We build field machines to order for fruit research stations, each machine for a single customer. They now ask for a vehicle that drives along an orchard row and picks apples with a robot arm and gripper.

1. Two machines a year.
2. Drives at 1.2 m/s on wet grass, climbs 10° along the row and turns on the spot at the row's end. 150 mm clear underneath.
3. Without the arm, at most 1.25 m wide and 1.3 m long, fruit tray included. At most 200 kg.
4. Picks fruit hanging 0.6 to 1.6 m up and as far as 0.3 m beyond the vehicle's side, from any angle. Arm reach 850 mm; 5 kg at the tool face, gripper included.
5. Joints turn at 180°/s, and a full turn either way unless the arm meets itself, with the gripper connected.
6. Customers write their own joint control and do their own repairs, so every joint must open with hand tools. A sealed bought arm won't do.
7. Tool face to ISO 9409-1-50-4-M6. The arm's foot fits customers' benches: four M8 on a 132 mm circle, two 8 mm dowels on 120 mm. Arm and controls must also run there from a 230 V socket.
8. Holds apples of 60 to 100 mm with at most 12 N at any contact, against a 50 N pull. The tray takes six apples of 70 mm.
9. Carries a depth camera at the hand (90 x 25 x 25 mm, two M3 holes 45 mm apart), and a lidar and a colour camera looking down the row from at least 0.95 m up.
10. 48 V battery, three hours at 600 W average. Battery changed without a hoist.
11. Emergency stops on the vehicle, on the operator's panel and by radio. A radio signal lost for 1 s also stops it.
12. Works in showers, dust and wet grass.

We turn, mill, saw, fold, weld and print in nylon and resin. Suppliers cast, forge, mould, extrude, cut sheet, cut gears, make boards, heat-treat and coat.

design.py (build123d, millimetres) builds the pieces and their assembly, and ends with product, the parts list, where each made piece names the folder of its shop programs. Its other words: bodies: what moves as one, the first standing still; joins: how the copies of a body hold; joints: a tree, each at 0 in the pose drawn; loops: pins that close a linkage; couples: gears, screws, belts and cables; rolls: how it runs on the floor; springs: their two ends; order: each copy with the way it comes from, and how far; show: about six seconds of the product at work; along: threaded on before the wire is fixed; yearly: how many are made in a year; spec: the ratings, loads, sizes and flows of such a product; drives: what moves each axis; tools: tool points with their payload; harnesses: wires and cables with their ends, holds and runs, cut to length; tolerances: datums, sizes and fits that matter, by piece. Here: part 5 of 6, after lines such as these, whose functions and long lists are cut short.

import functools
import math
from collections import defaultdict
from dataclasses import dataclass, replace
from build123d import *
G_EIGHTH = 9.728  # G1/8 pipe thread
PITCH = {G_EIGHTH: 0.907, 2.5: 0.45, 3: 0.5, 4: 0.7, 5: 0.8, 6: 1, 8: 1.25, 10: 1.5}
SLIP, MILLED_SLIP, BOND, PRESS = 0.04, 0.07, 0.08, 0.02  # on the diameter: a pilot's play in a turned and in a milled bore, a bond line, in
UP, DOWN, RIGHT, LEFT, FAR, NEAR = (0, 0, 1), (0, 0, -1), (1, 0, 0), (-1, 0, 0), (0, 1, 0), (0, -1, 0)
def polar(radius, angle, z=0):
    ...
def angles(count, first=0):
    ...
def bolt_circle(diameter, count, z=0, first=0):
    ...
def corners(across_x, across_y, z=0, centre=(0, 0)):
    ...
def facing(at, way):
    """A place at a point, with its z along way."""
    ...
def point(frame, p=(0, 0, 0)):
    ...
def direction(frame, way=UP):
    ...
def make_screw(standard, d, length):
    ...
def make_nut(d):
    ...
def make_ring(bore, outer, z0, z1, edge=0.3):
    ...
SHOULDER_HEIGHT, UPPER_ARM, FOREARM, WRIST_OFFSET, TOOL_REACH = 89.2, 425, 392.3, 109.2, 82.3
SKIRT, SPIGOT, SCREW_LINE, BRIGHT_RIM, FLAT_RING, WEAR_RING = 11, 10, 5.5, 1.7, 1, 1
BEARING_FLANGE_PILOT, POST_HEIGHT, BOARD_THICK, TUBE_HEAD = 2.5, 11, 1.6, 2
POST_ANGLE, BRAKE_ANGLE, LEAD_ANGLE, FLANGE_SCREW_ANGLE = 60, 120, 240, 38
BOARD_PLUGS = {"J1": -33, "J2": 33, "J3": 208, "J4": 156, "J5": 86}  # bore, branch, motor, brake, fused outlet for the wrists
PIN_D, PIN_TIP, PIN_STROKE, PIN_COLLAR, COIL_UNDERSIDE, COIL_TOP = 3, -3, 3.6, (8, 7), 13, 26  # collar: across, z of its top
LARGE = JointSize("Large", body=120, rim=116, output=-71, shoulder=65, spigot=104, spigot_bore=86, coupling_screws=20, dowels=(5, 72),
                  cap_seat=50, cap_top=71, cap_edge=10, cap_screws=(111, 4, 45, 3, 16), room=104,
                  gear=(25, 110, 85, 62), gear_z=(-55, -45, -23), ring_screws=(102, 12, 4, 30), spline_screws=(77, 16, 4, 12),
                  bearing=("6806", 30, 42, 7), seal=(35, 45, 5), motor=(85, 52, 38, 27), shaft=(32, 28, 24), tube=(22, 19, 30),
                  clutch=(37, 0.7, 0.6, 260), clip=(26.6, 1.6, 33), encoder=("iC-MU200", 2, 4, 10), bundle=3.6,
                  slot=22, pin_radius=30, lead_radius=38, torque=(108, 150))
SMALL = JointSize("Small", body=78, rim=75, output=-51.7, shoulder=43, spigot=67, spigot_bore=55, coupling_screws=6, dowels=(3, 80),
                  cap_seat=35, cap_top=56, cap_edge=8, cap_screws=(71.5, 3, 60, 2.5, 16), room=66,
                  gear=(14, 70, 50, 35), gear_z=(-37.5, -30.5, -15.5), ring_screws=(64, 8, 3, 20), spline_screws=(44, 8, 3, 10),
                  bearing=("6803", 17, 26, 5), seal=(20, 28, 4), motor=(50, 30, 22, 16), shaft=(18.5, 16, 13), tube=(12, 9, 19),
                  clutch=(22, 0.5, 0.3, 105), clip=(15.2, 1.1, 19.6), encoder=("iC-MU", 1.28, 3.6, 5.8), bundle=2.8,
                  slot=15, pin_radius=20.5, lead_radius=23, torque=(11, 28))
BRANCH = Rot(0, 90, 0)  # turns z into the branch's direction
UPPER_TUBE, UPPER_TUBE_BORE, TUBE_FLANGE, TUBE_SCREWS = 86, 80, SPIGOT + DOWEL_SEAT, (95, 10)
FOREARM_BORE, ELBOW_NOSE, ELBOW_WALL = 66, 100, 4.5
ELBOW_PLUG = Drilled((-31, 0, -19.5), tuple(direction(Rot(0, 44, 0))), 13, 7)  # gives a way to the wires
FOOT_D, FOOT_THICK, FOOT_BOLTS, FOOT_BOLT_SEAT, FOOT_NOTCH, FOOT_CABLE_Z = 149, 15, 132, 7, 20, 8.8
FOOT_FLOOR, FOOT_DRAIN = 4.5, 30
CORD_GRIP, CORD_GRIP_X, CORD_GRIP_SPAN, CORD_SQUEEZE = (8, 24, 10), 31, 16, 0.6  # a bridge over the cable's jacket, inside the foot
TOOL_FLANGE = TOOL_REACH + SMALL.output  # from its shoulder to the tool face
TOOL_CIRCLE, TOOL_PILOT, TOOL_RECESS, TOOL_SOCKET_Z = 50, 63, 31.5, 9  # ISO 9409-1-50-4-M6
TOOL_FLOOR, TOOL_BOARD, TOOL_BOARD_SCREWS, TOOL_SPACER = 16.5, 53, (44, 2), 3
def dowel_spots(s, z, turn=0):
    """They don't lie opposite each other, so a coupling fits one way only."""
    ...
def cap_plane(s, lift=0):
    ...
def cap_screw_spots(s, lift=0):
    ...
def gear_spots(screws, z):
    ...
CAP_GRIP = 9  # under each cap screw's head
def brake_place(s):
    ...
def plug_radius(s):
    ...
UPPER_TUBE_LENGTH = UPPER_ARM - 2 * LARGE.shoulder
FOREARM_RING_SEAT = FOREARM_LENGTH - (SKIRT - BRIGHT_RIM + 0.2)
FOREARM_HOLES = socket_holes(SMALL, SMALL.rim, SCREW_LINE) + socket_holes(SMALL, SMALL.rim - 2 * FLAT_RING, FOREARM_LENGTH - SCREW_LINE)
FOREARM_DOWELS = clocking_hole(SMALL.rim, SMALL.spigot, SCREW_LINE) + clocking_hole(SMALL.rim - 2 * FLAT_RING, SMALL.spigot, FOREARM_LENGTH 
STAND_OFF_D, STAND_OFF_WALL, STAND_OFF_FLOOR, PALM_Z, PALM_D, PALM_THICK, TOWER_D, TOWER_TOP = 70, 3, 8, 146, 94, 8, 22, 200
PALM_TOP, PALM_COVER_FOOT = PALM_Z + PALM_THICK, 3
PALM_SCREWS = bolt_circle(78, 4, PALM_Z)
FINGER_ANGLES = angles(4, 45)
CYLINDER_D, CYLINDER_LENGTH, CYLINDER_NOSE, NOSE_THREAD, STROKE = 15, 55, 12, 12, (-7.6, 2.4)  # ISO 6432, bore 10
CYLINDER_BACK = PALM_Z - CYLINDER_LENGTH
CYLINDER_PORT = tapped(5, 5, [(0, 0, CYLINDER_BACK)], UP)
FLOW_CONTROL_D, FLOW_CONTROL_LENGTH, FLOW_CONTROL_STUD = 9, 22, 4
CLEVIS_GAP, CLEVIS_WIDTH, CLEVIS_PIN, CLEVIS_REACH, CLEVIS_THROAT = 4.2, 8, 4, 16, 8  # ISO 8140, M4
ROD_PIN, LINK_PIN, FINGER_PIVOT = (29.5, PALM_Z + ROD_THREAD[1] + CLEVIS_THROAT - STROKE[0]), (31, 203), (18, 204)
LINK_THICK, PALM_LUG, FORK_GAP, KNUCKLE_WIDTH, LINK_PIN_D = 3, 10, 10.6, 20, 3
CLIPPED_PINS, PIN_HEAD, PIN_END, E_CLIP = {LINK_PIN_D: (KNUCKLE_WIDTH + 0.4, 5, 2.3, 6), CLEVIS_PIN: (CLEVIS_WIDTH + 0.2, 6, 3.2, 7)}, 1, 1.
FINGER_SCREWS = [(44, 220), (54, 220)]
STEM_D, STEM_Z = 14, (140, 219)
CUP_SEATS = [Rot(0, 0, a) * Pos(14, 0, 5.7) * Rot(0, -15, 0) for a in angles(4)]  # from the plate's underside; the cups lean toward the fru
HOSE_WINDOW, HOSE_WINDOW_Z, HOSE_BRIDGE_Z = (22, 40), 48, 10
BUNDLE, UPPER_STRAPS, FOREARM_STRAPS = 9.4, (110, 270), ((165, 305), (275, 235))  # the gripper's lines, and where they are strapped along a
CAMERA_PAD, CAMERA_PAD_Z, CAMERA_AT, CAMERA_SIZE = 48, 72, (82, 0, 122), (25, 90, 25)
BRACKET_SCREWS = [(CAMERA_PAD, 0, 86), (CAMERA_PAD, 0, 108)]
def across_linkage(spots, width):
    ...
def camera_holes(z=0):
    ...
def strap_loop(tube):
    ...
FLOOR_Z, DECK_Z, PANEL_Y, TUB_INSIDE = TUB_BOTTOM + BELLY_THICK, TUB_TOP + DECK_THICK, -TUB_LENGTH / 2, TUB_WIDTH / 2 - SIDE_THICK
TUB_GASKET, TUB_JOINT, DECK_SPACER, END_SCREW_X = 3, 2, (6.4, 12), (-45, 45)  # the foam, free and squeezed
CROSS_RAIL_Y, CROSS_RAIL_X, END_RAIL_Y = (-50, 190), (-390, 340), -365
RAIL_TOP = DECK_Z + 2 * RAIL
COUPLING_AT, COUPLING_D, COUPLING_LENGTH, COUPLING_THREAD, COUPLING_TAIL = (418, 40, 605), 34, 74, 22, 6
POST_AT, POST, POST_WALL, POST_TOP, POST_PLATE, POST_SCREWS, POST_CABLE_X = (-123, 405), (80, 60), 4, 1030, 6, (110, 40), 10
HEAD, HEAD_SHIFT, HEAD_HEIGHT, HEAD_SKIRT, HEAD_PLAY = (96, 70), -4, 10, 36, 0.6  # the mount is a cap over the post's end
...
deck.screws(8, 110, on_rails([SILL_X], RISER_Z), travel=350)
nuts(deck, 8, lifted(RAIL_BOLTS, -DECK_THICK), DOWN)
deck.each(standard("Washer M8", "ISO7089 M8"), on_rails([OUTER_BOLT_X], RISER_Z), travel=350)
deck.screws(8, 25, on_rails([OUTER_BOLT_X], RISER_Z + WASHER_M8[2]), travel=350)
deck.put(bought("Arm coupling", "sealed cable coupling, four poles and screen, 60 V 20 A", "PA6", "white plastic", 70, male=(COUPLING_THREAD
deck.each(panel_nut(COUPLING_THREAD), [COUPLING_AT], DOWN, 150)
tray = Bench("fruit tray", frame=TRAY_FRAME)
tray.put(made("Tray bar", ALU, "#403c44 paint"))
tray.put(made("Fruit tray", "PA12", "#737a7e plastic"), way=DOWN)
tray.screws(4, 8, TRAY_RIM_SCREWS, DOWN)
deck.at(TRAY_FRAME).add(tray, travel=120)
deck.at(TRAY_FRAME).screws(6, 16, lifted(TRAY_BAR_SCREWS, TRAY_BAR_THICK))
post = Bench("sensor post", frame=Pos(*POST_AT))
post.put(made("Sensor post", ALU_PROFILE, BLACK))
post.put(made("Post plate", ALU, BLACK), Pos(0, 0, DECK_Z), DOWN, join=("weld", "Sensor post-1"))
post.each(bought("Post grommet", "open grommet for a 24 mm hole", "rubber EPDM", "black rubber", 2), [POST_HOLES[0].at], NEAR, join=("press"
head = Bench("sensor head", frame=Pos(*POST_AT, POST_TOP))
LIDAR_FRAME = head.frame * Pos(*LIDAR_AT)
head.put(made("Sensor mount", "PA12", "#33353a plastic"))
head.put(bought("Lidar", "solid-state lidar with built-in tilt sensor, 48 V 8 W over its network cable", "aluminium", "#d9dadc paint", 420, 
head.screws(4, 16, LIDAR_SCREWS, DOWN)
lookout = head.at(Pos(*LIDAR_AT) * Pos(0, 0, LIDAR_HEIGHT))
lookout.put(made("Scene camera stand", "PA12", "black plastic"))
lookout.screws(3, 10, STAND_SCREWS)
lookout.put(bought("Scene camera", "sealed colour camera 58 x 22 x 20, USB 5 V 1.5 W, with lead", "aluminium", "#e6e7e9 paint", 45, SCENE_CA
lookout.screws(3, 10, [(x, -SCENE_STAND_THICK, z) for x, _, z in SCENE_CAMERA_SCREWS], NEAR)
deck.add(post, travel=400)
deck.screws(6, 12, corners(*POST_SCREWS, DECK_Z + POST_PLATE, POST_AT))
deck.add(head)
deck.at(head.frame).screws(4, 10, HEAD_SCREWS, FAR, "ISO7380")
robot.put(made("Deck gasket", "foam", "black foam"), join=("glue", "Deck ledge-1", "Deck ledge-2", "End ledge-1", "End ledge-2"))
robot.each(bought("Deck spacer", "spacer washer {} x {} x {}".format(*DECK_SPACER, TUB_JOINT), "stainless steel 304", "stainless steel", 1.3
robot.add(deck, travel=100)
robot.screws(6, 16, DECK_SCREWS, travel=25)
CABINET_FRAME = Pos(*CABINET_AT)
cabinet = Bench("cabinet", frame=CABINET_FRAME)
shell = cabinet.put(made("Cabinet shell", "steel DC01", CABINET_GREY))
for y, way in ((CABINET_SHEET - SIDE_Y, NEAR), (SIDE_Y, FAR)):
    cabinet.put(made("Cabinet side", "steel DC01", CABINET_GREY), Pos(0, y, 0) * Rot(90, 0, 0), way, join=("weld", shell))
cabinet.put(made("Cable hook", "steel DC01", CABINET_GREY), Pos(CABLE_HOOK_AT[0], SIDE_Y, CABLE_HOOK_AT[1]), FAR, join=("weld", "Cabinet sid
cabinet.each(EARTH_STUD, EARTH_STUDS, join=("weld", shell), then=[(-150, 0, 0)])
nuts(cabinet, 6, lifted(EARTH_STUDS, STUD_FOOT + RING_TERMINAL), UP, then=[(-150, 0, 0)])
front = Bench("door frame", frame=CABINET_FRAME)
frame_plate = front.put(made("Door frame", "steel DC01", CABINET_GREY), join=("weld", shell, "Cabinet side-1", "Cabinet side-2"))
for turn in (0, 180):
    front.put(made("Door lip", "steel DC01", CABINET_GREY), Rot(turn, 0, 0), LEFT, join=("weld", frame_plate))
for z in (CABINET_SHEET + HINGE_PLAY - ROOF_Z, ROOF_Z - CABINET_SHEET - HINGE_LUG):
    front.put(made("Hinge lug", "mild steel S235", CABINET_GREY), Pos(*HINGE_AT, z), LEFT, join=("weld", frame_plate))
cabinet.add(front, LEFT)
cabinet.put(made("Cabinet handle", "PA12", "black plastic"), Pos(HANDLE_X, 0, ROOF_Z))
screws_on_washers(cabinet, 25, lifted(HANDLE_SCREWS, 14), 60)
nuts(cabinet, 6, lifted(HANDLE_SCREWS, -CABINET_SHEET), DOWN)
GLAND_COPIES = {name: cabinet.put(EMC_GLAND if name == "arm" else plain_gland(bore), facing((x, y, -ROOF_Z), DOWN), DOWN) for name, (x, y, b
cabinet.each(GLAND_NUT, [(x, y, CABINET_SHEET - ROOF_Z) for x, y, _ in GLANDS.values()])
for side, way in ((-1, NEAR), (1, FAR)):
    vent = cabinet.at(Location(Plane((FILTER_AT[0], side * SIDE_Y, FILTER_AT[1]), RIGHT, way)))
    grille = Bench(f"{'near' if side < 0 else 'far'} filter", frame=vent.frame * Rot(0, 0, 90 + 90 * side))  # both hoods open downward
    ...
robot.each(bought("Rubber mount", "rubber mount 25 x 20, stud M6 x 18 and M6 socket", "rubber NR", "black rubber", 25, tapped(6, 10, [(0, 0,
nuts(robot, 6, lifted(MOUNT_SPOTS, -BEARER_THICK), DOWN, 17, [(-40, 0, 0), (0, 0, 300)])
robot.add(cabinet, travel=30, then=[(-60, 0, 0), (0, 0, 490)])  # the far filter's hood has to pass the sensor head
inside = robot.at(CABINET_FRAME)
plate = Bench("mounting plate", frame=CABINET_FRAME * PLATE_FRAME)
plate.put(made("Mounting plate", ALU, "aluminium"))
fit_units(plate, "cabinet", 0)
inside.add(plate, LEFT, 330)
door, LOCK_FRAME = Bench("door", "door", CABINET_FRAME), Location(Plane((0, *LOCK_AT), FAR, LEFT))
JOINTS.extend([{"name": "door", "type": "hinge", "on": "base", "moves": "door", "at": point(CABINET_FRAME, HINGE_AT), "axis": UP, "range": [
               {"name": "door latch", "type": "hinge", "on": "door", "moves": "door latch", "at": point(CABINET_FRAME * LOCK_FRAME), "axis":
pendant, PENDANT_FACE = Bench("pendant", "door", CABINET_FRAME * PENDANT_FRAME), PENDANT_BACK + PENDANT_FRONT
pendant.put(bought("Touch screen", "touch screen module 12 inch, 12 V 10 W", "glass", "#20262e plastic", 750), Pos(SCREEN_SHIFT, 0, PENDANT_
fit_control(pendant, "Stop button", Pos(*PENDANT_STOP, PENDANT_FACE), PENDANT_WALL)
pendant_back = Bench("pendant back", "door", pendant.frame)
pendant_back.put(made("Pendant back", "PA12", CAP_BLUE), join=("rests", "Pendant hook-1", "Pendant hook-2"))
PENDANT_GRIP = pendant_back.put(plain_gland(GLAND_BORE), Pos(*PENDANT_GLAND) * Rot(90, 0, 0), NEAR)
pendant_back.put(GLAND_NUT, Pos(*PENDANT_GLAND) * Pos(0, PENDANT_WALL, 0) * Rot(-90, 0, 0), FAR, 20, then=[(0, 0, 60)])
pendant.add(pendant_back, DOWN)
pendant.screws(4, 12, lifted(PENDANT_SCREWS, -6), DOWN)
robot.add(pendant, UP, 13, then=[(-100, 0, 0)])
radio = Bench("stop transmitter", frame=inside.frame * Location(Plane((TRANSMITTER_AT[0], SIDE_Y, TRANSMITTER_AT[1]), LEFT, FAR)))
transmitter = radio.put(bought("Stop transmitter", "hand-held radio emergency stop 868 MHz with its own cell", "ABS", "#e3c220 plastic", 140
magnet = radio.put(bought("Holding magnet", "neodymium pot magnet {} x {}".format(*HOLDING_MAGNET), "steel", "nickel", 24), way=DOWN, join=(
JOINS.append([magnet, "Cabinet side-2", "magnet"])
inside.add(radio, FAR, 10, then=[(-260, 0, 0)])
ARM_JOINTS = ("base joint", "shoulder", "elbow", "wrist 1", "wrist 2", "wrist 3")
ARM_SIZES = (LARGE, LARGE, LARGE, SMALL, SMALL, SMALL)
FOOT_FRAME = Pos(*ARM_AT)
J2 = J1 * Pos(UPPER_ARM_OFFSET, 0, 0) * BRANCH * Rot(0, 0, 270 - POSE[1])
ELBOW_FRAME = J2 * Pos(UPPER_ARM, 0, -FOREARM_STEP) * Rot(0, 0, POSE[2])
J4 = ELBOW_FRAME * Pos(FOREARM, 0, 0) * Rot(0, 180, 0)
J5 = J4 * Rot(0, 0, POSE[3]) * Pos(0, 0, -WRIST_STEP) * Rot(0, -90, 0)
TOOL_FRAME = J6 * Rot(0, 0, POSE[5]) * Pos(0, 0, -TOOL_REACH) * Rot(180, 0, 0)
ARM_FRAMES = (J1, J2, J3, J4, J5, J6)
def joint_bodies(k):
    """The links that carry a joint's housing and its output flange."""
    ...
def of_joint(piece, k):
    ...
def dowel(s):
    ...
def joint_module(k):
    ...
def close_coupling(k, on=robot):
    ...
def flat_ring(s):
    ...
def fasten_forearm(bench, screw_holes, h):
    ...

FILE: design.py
def build_arm():
    foot = robot.at(FOOT_FRAME)
    foot.put(made("Foot", ALU, "aluminium"))
    foot.screws(8, 20, bolt_circle(FOOT_BOLTS, 4, FOOT_BOLT_SEAT, 45))
    foot.put(bought("Grommet", "cable grommet for a 10 mm hole", "rubber EPDM", "black rubber", 1), facing((FOOT_D / 2, 0, FOOT_CABLE_Z), RIGHT), RIGHT, 15, join=("press", "Foot-1"))
    foot.put(bought("Cord grip", f"strain relief cable clamp for 7 to 8 mm cable, two holes {CORD_GRIP_SPAN} apart", "PA6-GF30", "black plastic", 2), Pos(CORD_GRIP_X, 0, FOOT_FLOOR))
    foot.screws(3, 14, corners(0, CORD_GRIP_SPAN, FOOT_FLOOR + CORD_GRIP[2], (CORD_GRIP_X, 0)))
    shoulder = Bench("shoulder pair")
    for k in (0, 1):
        shoulder.at(ARM_FRAMES[k]).add(joint_module(k))
    close_coupling(1, shoulder)
    robot.add(shoulder, travel=250)
    close_coupling(0)
    upper = robot.at(J2 * Pos(LARGE.shoulder, 0, 0) * BRANCH, "upper arm")
    spool = Bench("upper arm spool", "upper arm", upper.frame)
    tube = spool.put(made("Upper arm tube", ALU, "aluminium"))
    for place in (Location(), Pos(0, 0, UPPER_TUBE_LENGTH) * Rot(180, 0, 0)):  # a jig clocks both flanges by their dowels while the epoxy sets
        flange = spool.at(place).put(made("Upper arm flange", ALU, "aluminium"), way=DOWN, join=("glue", tube))
        spool.at(place).each(dowel(LARGE), dowel_spots(LARGE, TUBE_FLANGE), DOWN, join=("press", flange))
    upper.add(spool)
    for z, way in ((TUBE_FLANGE, UP), (UPPER_TUBE_LENGTH - TUBE_FLANGE, DOWN)):
        if way == DOWN:
            upper.add(joint_module(2))
        for x, y, _ in gear_spots(TUBE_SCREWS, z):
            upper.screws(4, 12, [(x, y, z)], way, travel=130, then=[(2 * x, 2 * y, 0)])
    link = Bench("forearm link", "forearm", ELBOW_FRAME)
    elbow = link.put(made("Elbow", ALU_CAST, ARM_GREY))
    link.at(facing(ELBOW_PLUG.at, ELBOW_PLUG.along)).put(bought("Elbow plug", "blanking plug EPDM for a 13 mm hole", "rubber EPDM", "#7d7e80 rubber", 1), way=DOWN, join=("press", elbow))
    root = link.at(Pos(ELBOW_NOSE, 0, 0) * BRANCH)
    root.put(made("Forearm tube", ALU, "aluminium"), join=("glue", elbow))
    fasten_forearm(root, FOREARM_HOLES[:SMALL.coupling_screws], FOREARM_DOWELS[0])
    robot.at(ELBOW_FRAME).add(link, DOWN)
    close_coupling(2)
    fore = robot.at(root.frame, "forearm")
    fore.add(joint_module(3))
    fasten_forearm(fore, FOREARM_HOLES[SMALL.coupling_screws:], FOREARM_DOWELS[1])
    fore.put(flat_ring(SMALL), Pos(0, 0, FOREARM_RING_SEAT - BRIGHT_RIM), in_place="opened")
    pair = Bench("wrist pair")
    for k in (4, 5):
        pair.at(J5).add(joint_module(k), DOWN)
    close_coupling(4, pair)
    robot.at(J4).add(pair, DOWN)
    close_coupling(3)
    wrist = robot.at(TOOL_FRAME * Pos(0, 0, -TOOL_FLANGE), "tool")
    end = Bench("tool end", "tool", wrist.frame)
    end.put(made("Tool flange", ALU, "aluminium"))
    outlet = end.at(facing((SMALL.rim / 2, 0, TOOL_SOCKET_Z), RIGHT))
    outlet.put(bought("Tool socket", "panel socket M8, 8 pins, 30 V 1.5 A, with leads", "brass", "nickel", 5, male=(8, 1.25, 0, -10)), travel=15)
    outlet.put(bought("Socket cap", "sealing cap for an M8 socket", "rubber EPDM", "black rubber", 0.3), travel=15, join=("press", "Tool socket-1"))
    end.each(bought("Board spacer", f"spacer sleeve 3.2 x 6 x {TOOL_SPACER}", "brass", "nickel", 0.5), bolt_circle(*TOOL_BOARD_SCREWS, TOOL_FLOOR, 90), DOWN)
    end.put(made("Tool board", "FR4", "green plastic"), Pos(0, 0, TOOL_FLOOR - TOOL_SPACER) * Rot(180, 0, 0), DOWN)
    end.screws(3, 10, bolt_circle(*TOOL_BOARD_SCREWS, TOOL_FLOOR - TOOL_SPACER - BOARD_THICK, 90), DOWN)
    wrist.add(end)
    close_coupling(5)
    for k, s in enumerate(ARM_SIZES):
        lid = robot.at(ARM_FRAMES[k], joint_bodies(k)[0])
        lid.put(made(f"{s.name} cap gasket", "foam", "grey foam"), Location(cap_plane(s)), travel=40, join=("glue", of_joint("housing", k)))
        lid.put(made(f"{s.name} cap", "PA12", CAP_BLUE), travel=40)
        lid.screws(*s.cap_screws[3:], cap_screw_spots(s, CAP_GRIP))


build_arm()


# Gripper
GRIPPER_FRAME = TOOL_FRAME * Rot(0, 0, 90)
CYLINDER = "air cylinder ISO 6432, bore 10, stroke 10, spring return, 6 bar, with lock nut, rod clevis ISO 8140 and axial port M5"
FLOW_CONTROL = "one-way flow control M5 for 3 mm tube, meter-in, with low-speed needle and lock nut"
hand = Bench("hand", "tool", GRIPPER_FRAME)
palm = hand.put(made("Palm", "PA12", "white plastic"))
hand.put(made("Cup stem", ALU, "aluminium"), travel=80, join=("glue", palm))
hand.each(bought("Push-in fitting", "push-in fitting G1/8 for 4 mm tube", "brass", "nickel", 8, male=(G_EIGHTH, PITCH[G_EIGHTH], 0, -7)), [(0, 0, STEM_Z[0])], DOWN)
hand.put(made("Cup plate", ALU, "aluminium"), Pos(0, 0, STEM_Z[1]), join=("glue", "Cup stem-1"))
for cup_seat in CUP_SEATS:
    hand.at(Pos(0, 0, STEM_Z[1]) * cup_seat).put(bought("Suction cup", "bellows suction cup 14 mm with M5 nipple", "silicone", "#1c8fc4 rubber", 2, male=(5, PITCH[5], 0, -4.5)))


def clipped_pin(bench, d, at, width, body):
    (grip, _, groove, _), seat = CLIPPED_PINS[d], bench.at(Location(Plane(across_linkage([at], width)[0], LEFT, NEAR)), body)
    name, what = ("Clevis pin", "grooved pin of an ISO 8140 clevis M4") if d == CLEVIS_PIN else ("Pivot pin", f"headed pin {d} x {grip} with groove")
    pin = seat.put(bought(name, what, "stainless steel 304", "stainless steel", 1.3), travel=grip + PIN_END + 1)
    seat.put(standard(f"E-clip {groove}", f"DIN6799 {groove}"), Pos(0, 0, -grip - E_CLIP), LEFT, 50, join=("snap", pin))


def build_finger(k, angle):
    finger, rod, link, bench = f"finger {k}", f"finger {k} rod", f"finger {k} link", hand.at(Rot(0, 0, angle))
    cylinder = bench.copy(bought("Air cylinder", CYLINDER, "stainless steel 304", "stainless steel", 36, CYLINDER_PORT, (NOSE_THREAD, 1.25, PALM_Z, PALM_Z + CYLINDER_NOSE)), Pos(ROD_PIN[0], 0, 0))
    piston = bench.copy(bought("Piston rod", CYLINDER, "stainless steel 304", "stainless steel", 10), Pos(ROD_PIN[0], 0, 0), rod)
    bench.put(panel_nut(NOSE_THREAD, 1.25), Pos(ROD_PIN[0], 0, PALM_TOP) * Rot(0, 0, 30), RIGHT, 40)
    bench.step([cylinder, piston], DOWN)
    bench.put(bought("Flow control", FLOW_CONTROL, "brass", "nickel", 7, male=(5, PITCH[5], 0, -FLOW_CONTROL_STUD)), Pos(ROD_PIN[0], 0, CYLINDER_BACK) * Rot(180, 0, 0), DOWN, 20)

    blade = Bench(f"{finger} blade", finger, bench.frame)
    knuckle = blade.put(made("Knuckle", "PA12", "white plastic"))
    ribbed = blade.put(made("Finger", "PA12", "#f1efe6 plastic"))
    blade.put(made("Finger pad", "rubber EPDM", "#ece8dc rubber"), way=LEFT, join=("glue", ribbed))
    blade.screws(3, 25, across_linkage(FINGER_SCREWS, KNUCKLE_WIDTH), NEAR)
    nuts(blade, 3, across_linkage(FINGER_SCREWS, -KNUCKLE_WIDTH), FAR)
    blade.put(made("Finger link", "acetal (POM)", "white plastic"), way=DOWN, body=link)
    clipped_pin(blade, LINK_PIN_D, LINK_PIN, KNUCKLE_WIDTH, finger)
    bench.add(blade, RIGHT)
    clipped_pin(bench, LINK_PIN_D, FINGER_PIVOT, KNUCKLE_WIDTH, finger)
    clipped_pin(bench, CLEVIS_PIN, ROD_PIN, CLEVIS_WIDTH, rod)

    hinge = lambda at: {"at": point(bench.frame, (at[0], 0, at[1])), "axis": direction(bench.frame, NEAR)}
    JOINTS.extend([{"name": f"{finger} cylinder", "type": "slide", "on": "tool", "moves": rod, "at": point(bench.frame, (ROD_PIN[0], 0, PALM_Z)), "axis": direction(bench.frame), "range": STROKE},
                   {"name": finger, "type": "hinge", "on": "tool", "moves": finger, **hinge(FINGER_PIVOT)},
                   {"name": link, "type": "hinge", "on": rod, "moves": link, **hinge(ROD_PIN)}])
    LOOPS.append({"between": [link, finger], **hinge(LINK_PIN)})
    DRIVES.append({"joint": f"{finger} cylinder", "by": [cylinder, piston], "rated": 42, "peak": 42, "speed": 20})  # 9 N on the fruit


for count, angle in enumerate(FINGER_ANGLES, 1):
    build_finger(count, angle)
sleeve = Bench("stand-off", "tool", GRIPPER_FRAME)
stand_off = sleeve.put(made("Stand-off", "PA12", "#1d1e22 plastic"))
inserts(sleeve, PALM_SCREWS, UP, stand_off)
inserts(sleeve, BRACKET_SCREWS, RIGHT, stand_off)
eye = Bench("camera", "tool", GRIPPER_FRAME)
eye.put(made("Camera bracket", "PA12", "#1d1e22 plastic"))
eye.put(bought("Depth camera", "stereo depth camera 90 x 25 x 25, USB 5 V 2 W", "aluminium", "#dcdddf paint", 72, camera_holes()), Pos(*CAMERA_AT))
eye.screws(3, 8, corners(0, 45, CAMERA_AT[2] - 4, CAMERA_AT), DOWN, travel=80)
tool = robot.at(GRIPPER_FRAME, "tool")
tool.each(standard("Dowel 6x12", "ISO2338 6x12"), [polar(TOOL_CIRCLE / 2, 270, -7)], join=("press", "Tool flange-1"))
tool.add(sleeve)
screws_on_washers(tool, 16, bolt_circle(TOOL_CIRCLE, 4, STAND_OFF_FLOOR, 45), PALM_Z + 20)
tool.add(hand, travel=90)
for angle in angles(4):
    tool.at(Rot(0, 0, angle)).put(made("Palm cover", "PA12", "white plastic"), way=RIGHT)

tool.screws(4, 20, lifted(PALM_SCREWS, PALM_THICK + PALM_COVER_FOOT), travel=190)
tool.add(eye, RIGHT)
tool.screws(4, 12, [(x + 4, y, z) for x, y, z in BRACKET_SCREWS], RIGHT, travel=60)


def strap(limb, tube, place):
    piece = bought(f"{limb} strap", f"double-loop cable tie, 6 wide, for a tube of {tube} mm", "PA6", "white plastic", 3, flexible=True)
    return robot.put(piece, place, body=limb.lower(), join=("tie", f"{limb} tube-1"), in_place="tied"), strap_loop(tube), UP, place  # a ratchet closes it


def saddle(k, angle, z):
    s = ARM_SIZES[k]
    place = ARM_FRAMES[k] * Location(Plane(polar(s.body / 2 + BOND, angle, z), polar(1, angle + 90), polar(1, angle)))
    piece = bought(f"{s.name} tie saddle", f"cable tie saddle 20 x 20 for a tube of {s.body} mm, bonded with epoxy", "PA6", "white plastic", 1)
    return robot.put(piece, place, direction(place), 15, joint_bodies(k)[0], ("glue", of_joint("housing", k))), place


SADDLES = [saddle(0, 120, -5), saddle(0, 90, 25), saddle(3, 180, -20), saddle(4, 180, -25), saddle(5, 180, 10)]
STRAPS = ([strap("Upper arm", UPPER_TUBE, J2 * Pos(x, 0, 0) * BRANCH) for x in UPPER_STRAPS]
          + [strap("Forearm", SMALL.rim, ELBOW_FRAME * Pos(x, 0, 0) * BRANCH * Rot(0, 0, turn)) for x, turn in FOREARM_STRAPS])

# Cover: the near sheet and the apron are sewn to the tail, and the seams are taped. It is drawn over the bows, tucked under the cabinet and strapped to the rim.
cover, CLOTH_GREY = Bench("cover"), "#34333f fabric"
tail = cover.put(made("Cover tail", "fabric", CLOTH_GREY))
sheet = cover.put(made("Cover", "fabric", CLOTH_GREY), travel=300, join=("sew", tail))
cover.put(made("Cover apron", "fabric", CLOTH_GREY), way=DOWN, join=("sew", tail))
robot.add(cover, in_place="tied")
for place in eyelet_places():
    robot.at(place).put(bought("Eyelet", "curtain eyelet 38 mm", "stainless steel 304", "chrome", 14), travel=30, join=("crimp", sheet))
for place in cover_strap_places():
    webbing = robot.put(bought("Cover strap", "hook-and-loop webbing strap 20 x 150", "fabric", "black fabric", 3), place, join=("tie", "Cover rim-1"), in_place="tied")
    JOINS.append([webbing, sheet if place.position.Y < TAIL_START else tail, "sew"])


# ---------------------------------------------------------------- wiring and air lines
# Rails
#   48 V, 80 A   battery, isolator at "run", fuse block: contactor and both wheel drives (40 A), inverter (30 A), converter (15 A), compressor (10 A), meter (1 A)
#   58 V, 15 A   charge socket, its own fuse, isolator at "charge", battery. All other rails are then dead; at "off" the socket is dead too
#   24 V, 20 A   converter, loaded with 7 A: vision computer, vacuum pump, safety relay; behind the relay the contactor's coil and the valve island
#   230 V, 4 A   inverter, 6 A fuse, residual-current breaker: the cabinet's two supplies; chassis, cabinet and door each have an earth wire
#   48 V, 9 A    arm supply, switched and fused by the safety board: the three large drive boards in a chain of AWG18, with their RS-485 pair; 7 A without end
#   48 V, 5 A    the fuse on the elbow's board (J5): the three wrist boards and the tool board, in AWG20
#   24 V, 0.6 A  the tool board's current-limited converter, behind a 1 A fuse: the tool socket, with two outputs, two inputs and two analogue inputs
#   12 V, 6 A    logic supply, through the safety board: arm controller, pendant, fan
# Drivers
#   Each wheel motor with its brake and encoder hangs on a channel of a wheel drive, by its own cable; the drives listen to the computer's CAN bus.
#   Each arm motor is on its joint's board (J3), its brake solenoid on J4; both encoder rings are read by sensors on that board.
#   Lidar (powered network), scene camera and depth camera (USB) go to the computer; four valves work the fingers, the fifth the cups.
#   Either stop button opens the safety relay, which drops the contactor, the wheel drives' torque, the valves and the arm's safety board.
#   The pendant's two break contacts are hard-wired: pendant cable, feed-through terminals of the safety board, arm stop cable, the relay's second stop input.
#   The relay also opens on the transmitter's button, when the aerial loses its signal for 0.5 s, and while a plug opens the charge socket's pilot contact.
#   The relay resets only if the contactor's mirror contact has closed.
CUT_LENGTHS = {  # mm from hold to hold
    # tub
    "Battery lead": [430, 240], "Switched plus": [380], "Charge plus": [390], "Charging": [380], "Charge pilot": [270], "Meter": [380], "Drive feed": [225],
    "Near drive supply": [190], "Far drive supply": [290, 155, 370], "Drive bus": [380, 155, 370], "Torque off": [115], "Near left motor": [165],
    "Near right motor": [210], "Far left motor": [165], "Far right motor": [165], "Contactor coil": [125], "Stop button": [275], "Reset button": [240],
    # deck
    "Relay supply": [450, 90], "Service port": [430, 230], "Compressor supply": [455], "Converter feed": [400, 95], "Start button": [465, 190], "Base bus": [420, 190],
    "Pump supply": [90, 200], "Network port": [420, 235], "Inverter feed": [445, 440], "Valve supply": [375, 85], "Aerial": [345], "Working air": [305, 92],
    "Vacuum": [180, 87], "Computer supply": [135], "Valve bus": [125], "Lidar": [870], "Scene camera": [950], "Compressed air": [150],
    # cabinet
    "Mains": [320, 62, 160, 140], "Mains loop": [190], "Chassis earth": [95], "Cabinet earth": [160], "Door earth": [240], "Arm network": [475, 310],
    "Arm stop": [725, 280], "Arm power": [190], "Logic power": [160], "Safety link": [190], "Fan": [85], "Arm cable": [270, 315, 300, 285],
    "Pendant": [55, 135, 24, 380, 295, 460, *[570] * (HANK_TURNS - 1), 515, 310, 80, 135],
    # arm
    "Arm foot": [210, 24, 245, 52], "Shoulder bus": [220, 52], "Upper arm bus": [485], "Forearm bus": [55, 575], "Wrist 1 bus": [34, 160], "Wrist 2 bus": [34, 160],
    "Tool bus": [34, 115], "Tool socket": [26], "Base joint motor": [60], "Base joint brake": [34], "Shoulder motor": [60], "Shoulder brake": [34],
    "Elbow motor": [60], "Elbow brake": [34], "Wrist 1 motor": [45], "Wrist 1 brake": [25], "Wrist 2 motor": [45], "Wrist 2 brake": [25], "Wrist 3 motor": [45],
    "Wrist 3 brake": [25], "Gripper lines": [305, 175, 170, 165, 162, 162, 690, 54, 740, 163, 510, 128, 236, 420, 450, 390, 82, 82, 115, 115, 135, 140],
}


def end(copy, by, frame, at, out=UP, row=FAR, **more):
    return {"on": copy, "by": by, "at": point(frame, at), "out": direction(frame, out), "row": direction(frame, row), **more}


def socket(unit, name, by="ferrule"):
    return end(f"{unit}-1", by, UNIT_FRAMES[unit], UNITS[unit].socket(name), **({"pitch": 7} if by == "ferrule" else {"keyed": "coding pin and label"}))


def terminal(control, by, aside=0, above=0):
    return end(f"{control}-1", by, CONTROL_FRAMES[f"{control}-1"], (aside, above, -CONTROL_DEPTH), DOWN, RIGHT, **({"pitch": 4.5} if by == "ferrule" else {}))


def tie(copy, at, along, frame=Location()):
    return {"tie": copy, "at": point(frame, at), "along": direction(frame, along)}


def grip(copy, at, along, frame):
    return {"by": copy, "at": point(frame, at), "along": direction(frame, along)}


def gland(name):
    return grip(GLAND_COPIES[name], (*GLANDS[name][:2], -ROOF_Z - 8), UP, CABINET_FRAME)


def through(frame, *spots):
    return [point(frame, p) for p in spots]


def loom(name, after, ends, ways, cover=None, covered=None, **contents):
    """A harness. A way lists names of ends, holds and points in turn; covered: the ways that take the cover, if not all."""
    holds, runs, lengths = [], [], iter(CUT_LENGTHS.get(name, ()))
    for way in ways:
        via = []
        for count, item in enumerate(way, 1):
            if isinstance(item, dict):
                if item not in holds:
                    holds.append(item)
                item = f"h{holds.index(item) + 1}"
            via.append(item)
            if isinstance(item, str) and count < len(way):
                via.append(next(lengths, 0))
        runs.append({"via": via, "cover": cover} if cover and way in (covered or ways) else via)
    HARNESSES.append({"name": name, "after": after, "ends": ends, "holds": {f"h{k}": hold for k, hold in enumerate(holds, 1)}, "runs": runs, **contents})


def wires(name, after, cores, a, b, *way, cover=None):
    """Single wires, pin to like pin. A core is (net, size and colour, amps)."""
    loom(name, after, {"a": a, "b": b}, [["a", *way, "b"]], cover, wires=[[net, f"a.{pin}", f"b.{pin}", wire, amps] for pin, (net, wire, amps) in enumerate(cores, 1)])


def cable(name, after, kind, a, b, *way):
    loom(name, after, {"a": a, "b": b}, [["a", *way, "b"]], cables=[{**kind, "from": "a", "to": "b"}])


def supply(rail, size, amps):
    return [(rail, f"{size} mm2 silicone red", amps), ("0V", f"{size} mm2 silicone black", amps)]


COLOURS = ("white", "brown", "green", "yellow", "grey", "pink", "blue", "red")  # DIN 47100


def signals(*nets):
    return [(net, f"0.25 mm2 {colour}", 0.1) for net, colour in zip(nets, COLOURS)]


def cored(kind, d, *cores):
    return {"kind": kind, "d": d, "cores": [[net, str(pin), str(pin), colour, amps] for pin, (net, colour, amps) in enumerate(cores, 1)]}


NETWORK, USB, HOSE = {"kind": "Cat6 cable", "d": 5.5, "amps": 0.3}, {"kind": "USB cable", "d": 4, "amps": 0.5}, {"kind": "PU hose", "d": 6}
STOP_NETS, TWO_WAY, FOUR_WAY = ("STOP1A", "STOP1B", "STOP2A", "STOP2B"), "pluggable 3.81 2", "pluggable 3.81 4"
EIGHT_WAY, TORQUE_OFF, PENDANT_STOP_NETS = "pluggable 3.81 8", ("STO1", "STO2"), [f"PENDANT {net}" for net in STOP_NETS]


def wire_tub(after="@battery pack"):
    loom("Battery lead", after, {"pack": end("Battery-1", "SB50", BATTERY_FRAME, BATTERY_SOCKET, UP, RIGHT, amps=120, mm2=16), "plus": terminal("Isolator", "screw", -5, -3), "minus": socket("Fuse block", "minus")},
         [["pack", "plus"], ["pack", "minus"]], wires=[["BAT", "pack.1", "plus.1", "16 mm2 silicone red", 60], ["0V", "pack.2", "minus.1", "16 mm2 silicone black", 60]])
    wires("Switched plus", after, [("+48V base", "16 mm2 silicone red", 60)], terminal("Isolator", "screw", 5, -3), socket("Fuse block", "plus"), (-90, -300, 385), (-135, -170, 320))
    wires("Charge plus", after, [("BAT charge", "16 mm2 silicone red", 12)], terminal("Isolator", "screw", 0, 6), socket("Fuse block", "charge in"), (-62, -290, 405), (-55, -165, 330))
    wires("Charging", after, supply("+48V charge", 2.5, 12), terminal("Charge socket", "ferrule", 0, -4), socket("Fuse block", "charge"), (5, -280, 385), (-35, -160, 300), cover="braid")
    wires("Charge pilot", after, signals("PILOT1", "PILOT2"), terminal("Charge socket", "ferrule", 0, 5), socket("Safety relay", "pilot", TWO_WAY), cover="twisted")
    wires("Meter", after, supply("+48V meter", 0.5, 0.1), terminal("Battery meter", "ferrule"), socket("Fuse block", "meter"), (-155, -280, 400), (-165, -150, 300), cover="twisted")
    wires("Drive feed", after, supply("+48V fused", 6, 36), socket("Fuse block", "drives"), socket("Contactor", "in"), (10, -135, 335))
    wires("Near drive supply", after, supply("+48V drives", 6, 18), socket("Contactor", "near"), socket("Near wheel drive", "supply"), (5, -172, 300))
    wires("Far drive supply", after, supply("+48V drives", 6, 18), socket("Contactor", "far"), socket("Far wheel drive", "supply"), *map(wall_tie, (2, 3)), cover="braid")
    wires("Drive bus", after, signals("CANH", "CANL", *TORQUE_OFF), socket("Near wheel drive", "can out", FOUR_WAY), socket("Far wheel drive", "can in", FOUR_WAY), *map(wall_tie, (0, 1)), cover="twisted")
    wires("Torque off", after, signals(*TORQUE_OFF), socket("Safety relay", "torque off", TWO_WAY), socket("Near wheel drive", "torque off", TWO_WAY), cover="twisted")
    for k, (wheel, frame) in enumerate(WHEELS.items(), 1):
        axle, hand, _ = wheel.capitalize().split()
        cable(f"{axle} {hand} motor", after, {"kind": "motor cable with brake and encoder cores", "d": 9, "amps": 9},
              end(f"Gearmotor-{k}", "lead", frame, MOTOR_SOCKET, FAR, RIGHT), socket(f"{axle} wheel drive", hand, "M17"))
    wires("Contactor coil", after, supply("+24V safe", 0.5, 0.3) + signals("MIRROR1", "MIRROR2"), socket("Safety relay", "coil", FOUR_WAY), socket("Contactor", "coil", FOUR_WAY), cover="twisted")
    wires("Stop button", after, signals(*STOP_NETS), terminal("Stop button", "ferrule"), socket("Safety relay", "stop", FOUR_WAY), cover="braid")
    wires("Reset button", after, signals("RESET1", "RESET2", "LAMP", "0V"), terminal("Reset button", "ferrule"), socket("Safety relay", "reset", FOUR_WAY), cover="braid")


def wall_tie(k):
    x, y, z = WALL_TIES[k]
    return tie(f"Tie mount-{k + 1}", (x + (7 if k < 2 else -11), y, z), FAR)


def wire_deck(after="@deck"):
    below = lambda plug: {**plug, "after": "@battery pack"}
    hatch = lambda x, y=-120: (x, y, DECK_Z)
    rail = lambda k, d: tie(f"Tie mount-{k + len(WALL_TIES) + 1}", lifted(RAIL_TIES, TIE_RISE + d / 2)[k], FAR)
    wires("Relay supply", after, supply("+24V", 0.75, 2), below(socket("Safety relay", "supply")), socket("Converter", "relay"), hatch(-70, -140), rail(0, 4.4), cover="twisted")
    cable("Service port", after, USB, below(terminal("Service socket", "USB-A")), socket("Vision computer", "service", "USB-A"), (-160, -220, 420), hatch(-110, -130), rail(1, 4), (-45, 60, 635))
    wires("Compressor supply", after, supply("+48V compressor", 1.5, 3.5), below(socket("Fuse block", "compressor")), socket("Compressor", "supply"), hatch(-42, -145), (-25, -150, 590), cover="twisted")
    wires("Converter feed", after, supply("+48V converter", 2.5, 10), below(socket("Fuse block", "converter")), socket("Converter", "in"), hatch(-45, -105), rail(2, 8.5), cover="braid")
    wires("Start button", after, signals("START", "0V"), below(terminal("Start button", "ferrule")), socket("Vision computer", "start", TWO_WAY), (-100, -220, 440), hatch(-20, -135), rail(3, 3), cover="twisted")
    wires("Base bus", after, signals("CANH", "CANL"), below(socket("Near wheel drive", "can in", TWO_WAY)), socket("Vision computer", "can", TWO_WAY), hatch(5), rail(4, 3), cover="twisted")
    wires("Pump supply", after, supply("+24V", 0.75, 1), socket("Converter", "pump"), socket("Vacuum pump", "supply"), rail(5, 4.4), cover="twisted")
    cable("Network port", after, NETWORK, below(terminal("Network socket", "RJ45")), socket("Vision computer", "network", "RJ45"), (70, -200, 420), hatch(55), rail(6, 5.5), (55, 65, 640))
    wires("Inverter feed", after, supply("+48V inverter", 4, 22), below(socket("Fuse block", "inverter")), socket("Inverter", "in"), hatch(70, -105), rail(7, 10.3), (88, 140, 665), cover="braid")
    wires("Valve supply", after, supply("+24V safe", 0.5, 0.5), below(socket("Safety relay", "air")), socket("Valve island", "supply"), hatch(105), rail(8, 4), cover="twisted")
    cable("Aerial", after, {"kind": "coax RG316", "d": 2.5}, below(socket("Safety relay", "aerial", "SMA")), end("Aerial-1", "SMA", AERIAL_FRAME, (0, 0, -AERIAL_TAIL), DOWN), (120, -150, 420), hatch(116, -104), (140, -100, 512))
    cable("Working air", after, HOSE, socket("Air receiver", "out", "fitting"), socket("Valve island", "air", "fitting"), (80, -240, 620), rail(9, 6))
    cable("Vacuum", after, HOSE, socket("Vacuum pump", "vacuum", "fitting"), socket("Valve island", "vacuum", "fitting"), rail(10, 6))
    wires("Computer supply", after, supply("+24V", 1.5, 4), socket("Converter", "computer"), socket("Vision computer", "supply", "pluggable 5.08 2"), cover="twisted")
    wires("Valve bus", after, signals("VALVES A", "VALVES B"), socket("Vision computer", "valves", TWO_WAY), socket("Valve island", "bus", TWO_WAY), cover="twisted")
    into_post = lambda aside: (POST_AT[0] + POST_CABLE_X + aside, POST_AT[1] - POST[1] / 2, DECK_Z + 52)
    cable("Scene camera", after, {**USB, "d": 3}, end("Vision computer-1", "USB-A", UNIT_FRAMES["Vision computer"], SCENE_PORT, keyed="label"),
          end("Scene camera-1", "lead", lookout.frame, (SCENE_LEAD_X, 0, SCENE_CAMERA_Z), NEAR, RIGHT, after="@sensor head"),
          (-88, 180, 630), (-104, 270, 540), into_post(-4), (POST_AT[0] - 8, POST_AT[1] - 10, DECK_Z + 150), *through(head.frame, (0, -22, -60), (0, -22, HEAD_HEIGHT), (8, -24, 60)))
    cable("Lidar", after, NETWORK, socket("Vision computer", "lidar", "RJ45"), end("Lidar-1", "M12 8", LIDAR_FRAME, (-LIDAR_AT[0], 0, 0), DOWN, after="@sensor head"),
          (-62, 160, 650), (-96, 270, 550), into_post(3), (*POST_AT, DECK_Z + 150), (*POST_AT, POST_TOP - 90))
    cable("Compressed air", after, {"kind": "PTFE hose, 200 C, 20 bar", "d": 6}, socket("Compressor", "air", "fitting"), socket("Air receiver", "in", "fitting"))


def wire_cabinet(after="@mounting plate"):
    room = lambda *spots: through(CABINET_FRAME, *spots)
    mains = cored("3x0.75 cable", 5.7, ("L", "brown", 3), ("N", "blue", 3), ("PE", "green-yellow", 0))
    cable("Mains", after, mains, {**socket("Inverter", "mains", "M17 3"), "after": "@deck"}, socket("Arm supply", "mains"), (-45, 300, 665), (-85, 275, 600), (-95, 232, 548),
          *(tie("Cross rail-2", (x, CROSS_RAIL_Y[1] + 24, RAIL_TOP - 28), LEFT) for x in (-165, -225)), gland("mains"), *room((95, 125, -95)))
    cable("Mains loop", after, mains, socket("Arm supply", "loop"), socket("Logic supply", "mains"), *room((110, -30, -45)))
    earth, stud = [("PE", "2.5 mm2 flex green-yellow", 0)], lambda k, at, out, axis: end(f"Earth stud-{k}", "ring M6", CABINET_FRAME, Vector(at) + Vector(axis) * STUD_FOOT, out, axis)
    wires("Chassis earth", after, earth, end("Inverter-1", "ferrule", UNIT_FRAMES["Inverter"], INVERTER_EARTH, LEFT), end("Deck-1", "ring M5", Pos(0, 0, TOOTHED_WASHER[2]), DECK_EARTH, FAR, UP))
    wires("Cabinet earth", after, earth, socket("Arm supply", "earth"), stud(1, EARTH_STUDS[0], RIGHT, UP))
    wires("Door earth", "@door", earth, stud(2, EARTH_STUDS[1], FAR, UP), stud(3, DOOR_STUD, FAR, RIGHT), *room((50, -60, -105)))
    cable("Arm network", after, NETWORK, socket("Vision computer", "arm", "RJ45"), {**socket("Arm controller", "network", "RJ45"), "fitted_in_place": True},
          (-60, 140, 640), (-70, 155, 590), (-120, 150, 535), (-220, 148, 535), (-280, 148, 570), gland("network"), *room((70, 60, 10)))
    stop_nets = [f"ARM {net}" for net in STOP_NETS] + PENDANT_STOP_NETS
    cable("Arm stop", after, cored("8x0.34 cable", 7.4, *((net, colour, 0.1) for net, colour in zip(stop_nets, COLOURS))),
          {**socket("Safety relay", "arm", EIGHT_WAY), "after": "@battery pack"}, {**socket("Safety board", "stop", EIGHT_WAY), "fitted_in_place": True},
          (60, -170, 400), (-70, -135, 430), (-118, -112, 490), (-140, -75, 510), (-175, -25, 505), (-220, 8, 532), (-275, 13, 560), gland("stop"), *room((100, -110, 20)))
    wires("Arm power", after, supply("+48V arm", 1.5, 12), socket("Arm supply", "out"), socket("Safety board", "48 in"), *room((115, -40, 10)), cover="twisted")
    wires("Logic power", after, supply("+12V", 0.75, 5), socket("Logic supply", "out"), socket("Safety board", "12 in"), cover="twisted")
    cable("Safety link", after, {"kind": "control cable with 12 V cores", "d": 6, "amps": 3.5}, socket("Safety board", "link", "Micro-Fit 2x6"), socket("Arm controller", "link", "Micro-Fit 2x6"), *room((125, 20, 95)))
    wires("Fan", after, [("+12V", "AWG26 red", 0.25), ("0V", "AWG26 black", 0.25)], end("Fan-1", "lead", FAN_FRAME, (0, 0, 0), DOWN), socket("Safety board", "fan", "JST XH 2"), *room((140, -160, 65)))
    cable("Arm cable", after, ARM_CABLE, end("Arm coupling-1", "mould", Pos(*COUPLING_AT), (0, 0, -COUPLING_TAIL), DOWN), {**socket("Safety board", "arm", "Mini-Fit 2x2"), "fitted_in_place": True},
          (385, 15, 540), *(tie("Cross rail-1", (x, CROSS_RAIL_Y[0] + 24, RAIL_TOP - 12), LEFT) for x in (215, -90)), (-230, 40, 540), gland("arm"), *room((95, -75, 20)))

def wire_pendant(inside="@mounting plate"):
    """4.5 m of cable; what isn't in use hangs on the cabinet's far side, each turn held to the hook by a releasable tie. No free length reaches a tyre."""
    screen = [("+12V", "red", 1), ("0V", "black", 1), ("VIDEO+", "blue", 0.1), ("VIDEO-", "violet", 0.1), ("TOUCH+", "grey", 0.1), ("TOUCH-", "pink", 0.1)]
    stop = [(net, colour, 0.1) for net, colour in zip(PENDANT_STOP_NETS, COLOURS)]
    size, (x, z), (gland_x, gland_y, _) = lambda amps: "0.5 mm2" if amps > 0.1 else "0.25 mm2", CABLE_HOOK_AT, GLANDS["pendant"]
    ends = {"screen": end("Touch screen-1", "Micro-Fit 2x3", pendant.frame, (PENDANT_CABLE, -50, 18), NEAR, RIGHT, after="Touch screen-1", fitted_in_place=True),
            "button": end("Stop button-2", "solder", pendant.frame, (PENDANT_STOP[0], PENDANT_STOP[1] - 11, 18), NEAR, UP, pitch=2.5, after="Panel nut M22-7"),
            "near": {"by": "strip", "at": point(pendant.frame * Pos(0, 16, 0), PENDANT_GLAND), "along": direction(pendant.frame, NEAR), "body": "door"},
            "far": {"by": "strip", "at": point(CABINET_FRAME, (100, 40, 58)), "along": NEAR},
            "controller": {**socket("Arm controller", "pendant", "Micro-Fit 2x3"), "after": inside, "fitted_in_place": True},
            "safety": {**socket("Safety board", "pendant", FOUR_WAY), "after": inside, "fitted_in_place": True}}
    hank = []
    for k in range(HANK_TURNS):
        y = SIDE_Y + CABLE_HOOK[0] / 2 + (k - (HANK_TURNS - 1) / 2) * HANK_PITCH
        round_it = lambda angle: point(CABINET_FRAME * Pos(x, y + HANK_PITCH * angle / 360, z - HANK_D / 2) * Rot(0, angle, 0), (0, 0, HANK_D / 2))
        hank += [*map(round_it, (-180, -120, -60) if k else (-60,)), tie("Cable hook-1", (x, y, z + CABINET_SHEET + GLAND_BORE / 2 + 0.2), RIGHT, CABINET_FRAME), round_it(60), round_it(120)]
    clips = [grip(f"Cable clip-{k}", (0, 0, CLIP_RISE), FAR, frame) for k, frame in enumerate(CLIP_FRAMES, 1)]
    trunk = ["near", grip(PENDANT_GRIP, (0, -8, 0), NEAR, pendant.frame * Pos(*PENDANT_GLAND)), (-422, 64, 590), (-435, 45, 525), (-440, 5, 520), (-415, -18, 580), (-360, -18, 602), *clips,
             (-345, 362, 640), *hank, (-238, 380, 620), (-258, 340, 585), gland("pendant"), *through(CABINET_FRAME, (gland_x, gland_y - 15, -30), (102, 110, 50)), "far"]
    groups = ((screen, "screen", "controller", 0), (stop, "button", "safety", len(screen)))
    loom("Pendant", "@pendant", ends, [["screen", "near"], ["button", point(pendant.frame, (110, -60, 18)), "near"], trunk, ["far", "controller"], ["far", "safety"]],
         cables=[{**cored("10x0.25 flex cable in twisted pairs", GLAND_BORE, *((net, f"{colour} {size(amps)}", amps) for net, colour, amps in screen + stop)), "from": "near", "to": "far"}],
         wires=[[net, f"{plug}.{pin}", f"{strip}.{first + pin}", f"{size(amps)} {colour}", amps] for cores, here, there, first in groups
                for plug, strip in ((here, "near"), (there, "far")) for pin, (net, colour, amps) in enumerate(cores, 1)])


# In the arm the four wires are twisted as a star quad, A opposite B.
BUS = {LARGE: [("+48V", "AWG18 PTFE red", 7), ("GND", "AWG18 PTFE black", 7), ("A", "AWG22 PTFE white", 0.1), ("B", "AWG22 PTFE blue", 0.1)],
       SMALL: [("+48V", "AWG20 PTFE red", 3), ("GND", "AWG20 PTFE black", 3), ("A", "AWG26 PTFE white", 0.1), ("B", "AWG26 PTFE blue", 0.1)]}
# The arm cable's cores go on to the base joint's board. Its screen passes through the coupling, and the cabinet's gland earths it all round.
ARM_CABLE = cored("4xAWG18 screened grey robot cable, a power pair and a twisted data pair", GLAND_BORE, *BUS[LARGE])
TOOL_PINS = ("AI2", "AI3", "DI1", "DI0", "+24V", "DO1", "DO0", "GND")


def wire_arm(after="@tool end"):
    board = lambda k, ref: {"board": of_joint("drive board", k), "ref": ref, "fitted_in_place": True, "keyed": "length and label"}

    def bore(k, ref="J1"):
        """From the output side through the cable tube and the retainer's bush, and over to the plug."""
        s, frame = ARM_SIZES[k], ARM_FRAMES[k]
        return [point(frame, (0, 0, s.hub_end + 4)), grip(of_joint("wire bush", k), (0, 0, s.retainer_top - 0.6), UP, frame), point(frame, polar(plug_radius(s) / 2, BOARD_PLUGS[ref], s.cap_top - 5))]

    def branch(k):
        """From J2 down the wire way into the branch."""
        s = ARM_SIZES[k]
        return through(ARM_FRAMES[k], polar(s.room / 2 - 9, 14, s.cap_top - 9), (s.room / 2 - 2.5, 0, s.board_top + 3), (s.slot_floor + 6, 0, s.slot))

    def bus(name, cores, a, b, *way):
        wires(name, after, cores, a, b, *way, cover="twisted")

    jacket_end = {"by": "strip", "at": point(FOOT_FRAME, (CORD_GRIP_X - 24, 0, FOOT_CABLE_Z)), "along": LEFT}
    coiled = ["s", *through(FOOT_FRAME, (-14, 2, 10), *(polar(30, a, 11) for a in (150, 115, 80)), (12, 14, 12), (3, 3, 17)), *bore(0), "b"]  # takes up the base joint's twist
    loom("Arm foot", after, {"a": end("Arm coupling-1", "mould", Pos(*COUPLING_AT), (0, 0, COUPLING_LENGTH)), "s": jacket_end, "b": board(0, "J1")},
         [["a", *through(FOOT_FRAME, (FOOT_D / 2 + 40, -15, -20), (FOOT_D / 2, 0, FOOT_CABLE_Z)), grip("Cord grip-1", (CORD_GRIP_X, 0, FOOT_FLOOR + GLAND_BORE / 2), LEFT, FOOT_FRAME), "s"], coiled], "twisted", [coiled],
         cables=[{**ARM_CABLE, "from": "a", "to": "s"}], wires=[[net, f"s.{pin}", f"b.{pin}", wire, amps] for pin, (net, wire, amps) in enumerate(BUS[LARGE], 1)])
    bus("Shoulder bus", BUS[LARGE], board(0, "J2"), board(1, "J1"), *branch(0), *bore(1))
    bus("Upper arm bus", BUS[LARGE], board(1, "J2"), board(2, "J2"), *branch(1), *through(J2, (90, 0, 0), (UPPER_ARM - 90, 0, 0)), *branch(2)[::-1])
    bus("Forearm bus", [("+48V_FUSED>+48V", *BUS[SMALL][0][1:]), *BUS[SMALL][1:]], board(2, "J5"), board(3, "J2"),
        *bore(2, "J5")[::-1], *through(ELBOW_FRAME, (20, 0, 15), (ELBOW_NOSE, 0, 0), (FOREARM - 60, 0, 0)), *branch(3)[::-1])
    for k in (3, 4):
        bus(f"Wrist {k - 2} bus", BUS[SMALL], board(k, "J1"), board(k + 1, "J2"), *bore(k)[::-1], *branch(k + 1)[::-1])
    bus("Tool bus", BUS[SMALL], board(5, "J1"), {"board": "Tool board-1", "ref": "J1", "after": "Tool board-1"}, *bore(5)[::-1])
    wires("Tool socket", "Tool board-1", [(net, f"AWG28 PTFE {colour}", 0.6 if net in ("+24V", "GND") else 0.1) for net, colour in zip(TOOL_PINS, COLOURS)],
          end("Tool socket-1", "lead", TOOL_FRAME, (SMALL.rim / 2 - 10, 0, TOOL_SOCKET_Z - TOOL_FLANGE), LEFT), {"board": "Tool board-1", "ref": "J2", "fitted_in_place": True})
    for k, (name, s, frame) in enumerate(zip(ARM_JOINTS, ARM_SIZES, ARM_FRAMES)):
        size, amps = ("AWG18", 9) if s is LARGE else ("AWG24", 3)
        wires(f"{name.capitalize()} motor", of_joint("wire retainer", k), [(net, f"{size} PTFE {colour}", amps) for net, colour in zip("UVW", ("yellow", "green", "blue"))],
              end(of_joint("stator", k), "lead", frame, polar(s.lead_radius, LEAD_ANGLE, s.stator_top), UP, polar(1, LEAD_ANGLE + 90)), board(k, "J3"),
              point(frame, polar(s.lead_radius + 1, LEAD_ANGLE, s.board_top + 8)))
        wires(f"{name.capitalize()} brake", of_joint("wire retainer", k), [("+12V", "AWG28 PTFE red", 0.2), ("BRAKE", "AWG28 PTFE black", 0.2)],
              end(f"Brake solenoid-{k + 1}", "lead", frame * brake_place(s), (0, 5.5, COIL_TOP - 2), FAR, RIGHT), board(k, "J4"),
              point(frame, polar(plug_radius(s) - 5, BOARD_PLUGS["J4"] + 8, s.board_top + 18)))


# The loops stand out on the arm's far side.
ELBOW_LOOP = [(300, 205, 1240), (308, 200, 1325), (365, 185, 1376), (430, 168, 1355), (470, 150, 1280)]
WRIST_LOOPS = ([(712, 220, 994), (708, 315, 1002), (682, 358, 992), (662, 318, 982), (661, 262, 1000)],
               [(662, 264, 1076), (660, 345, 1098), (648, 388, 1142), (628, 343, 1182), (603, 262, 1184), (600, 212, 1177)],
               [(686, 218, 1175), (668, 295, 1166), (700, 340, 1156), (736, 298, 1165), (715, 222, 1173)])


def wire_gripper(after="@camera"):
    """Five air lines and the camera's cable."""
    # They are held on every link, and each joint has a service loop of its own, long enough for a full turn either way
    ports = [end(f"Flow control-{k}", "fitting", GRIPPER_FRAME, polar(ROD_PIN[0], a, CYLINDER_BACK - FLOW_CONTROL_LENGTH), DOWN) for k, a in enumerate(FINGER_ANGLES, 1)]
    ports.append(end("Push-in fitting-1", "fitting", GRIPPER_FRAME, (0, 0, STEM_Z[0] - 14), DOWN))
    ends = {"computer": socket("Vision computer", "camera", "USB-A"), "camera": end("Depth camera-1", "USB-C", GRIPPER_FRAME * Pos(*CAMERA_AT), (0, 35, 0), DOWN, RIGHT)}
    for k, port in enumerate(ports):
        ends |= {f"valve{k + 1}": end("Valve island-1", "fitting", UNIT_FRAMES["Valve island"], VALVE_PORTS[k], RIGHT, after="@deck"), f"port{k + 1}": {**port, "after": "Flow control-4"}}
    foot = tie(f"Tie mount-{len(PLACES['Tie mount'])}", (-TIE_RISE - BUNDLE / 2, 0, 0), UP, Pos(*RISER_TIE))
    lower, upper, near_elbow, near_wrist = [grip(*loop) for loop in STRAPS]
    wrist = tie("Stand-off-1", (0, STAND_OFF_D / 2 + TIE_RISE + BUNDLE / 2, HOSE_BRIDGE_Z), UP, GRIPPER_FRAME)
    saddles = [tie(copy, (0, 0, TIE_RISE + 1 + BUNDLE / 2), along, place) for (copy, place), along in zip(SADDLES, (FAR, LEFT, FAR, FAR, FAR))]
    trunk = [foot, (228, 90, 690), (240, 150, 700), (260, 210, 660), (270, 260, 660), (250, 240, 720), (210, 130, 750), (213, 40, 810), *saddles[:2],
             (212, 140, 910), (205, 260, 830), (205, 400, 820), (205, 400, 920), (215, 250, 920), lower, upper, *ELBOW_LOOP, near_elbow]
    forearm = [near_elbow, near_wrist, (622, 95, 1005), (672, 76, 981), saddles[2]]
    wrists = [saddles[2], *WRIST_LOOPS[0], saddles[3], *WRIST_LOOPS[1], saddles[4], *WRIST_LOOPS[2], wrist]
    ways = [["computer", (125, 112, 625), (148, 105, 560), (185, 90, 525), (216, 75, 565), foot], *([f"valve{k}", (200, 35, 520), (217, 60, 568), foot] for k in range(1, 6)), trunk, forearm, wrists]
    ways += [[wrist, point(GRIPPER_FRAME, (0, 34, HOSE_WINDOW_Z - 4)), f"port{k}"] for k in range(1, 6)] + [[wrist, point(GRIPPER_FRAME, (40, 48, 60)), "camera"]]
    hoses = [{"kind": "PU hose white", "d": 3 if k < 5 else 4, "from": f"valve{k}", "to": f"port{k}"} for k in range(1, 6)]
    # The camera's cable is thin, to bear the bends. Redrivers in its plugs carry USB 3 over the 4.2 m, and its power cores lose 0.22 V
    link = {**USB, "kind": "active USB 3 robot cable white, with redrivers and AWG22 power cores", "d": 3, "from": "computer", "to": "camera"}
    loom("Gripper lines", after, ends, ways, "white ties", [forearm], cables=[*hoses, link])


for wire_part in (wire_tub, wire_deck, wire_cabinet, wire_pendant, wire_arm, wire_gripper):
    wire_part()


def copies(piece, shape):
    return [place * shape for place in PLACES[piece]]


if __name__ == "__main__":
    assembly = Compound(children=[
        *copies("Tub belly", make_tub_belly()),  # Tub belly
        *copies("Tub side", make_tub_side()),  # Tub side
        *copies("Deck ledge", make_ledge("Deck ledge")),  # Deck ledge
        *copies("End ledge", make_ledge("End ledge")),  # End ledge
        *copies("Deck gasket", make_deck_gasket()),  # Deck gasket
        *copies("Deck spacer", make_ring(*DECK_SPACER, 0, TUB_JOINT, 0)),  # Deck spacer
        *copies("Service lid", make_service_lid()),  # Service lid
        *copies("Lid gasket", make_lid_gasket()),  # Lid gasket
        *copies("Thumb screw", make_thumb_screw()),  # Thumb screw
        *copies("Socket panel", make_socket_panel()),  # Socket panel
        *copies("Panel gasket", make_panel_gasket()),  # Panel gasket
        *copies("Button screw M4x10", make_screw("ISO7380", 4, 10)),  # Button screw M4x10
        *copies("Hitch plate", make_hitch_plate()),  # Hitch plate
        *copies("Hitch post", make_hitch_post()),  # Hitch post
        *copies("Bolt M8x25", make_screw("ISO4017", 8, 25)),  # Bolt M8x25
        *copies("Locknut M8", make_nut(8)),  # Locknut M8
        *copies("Towing eye", make_towing_eye()),  # Towing eye
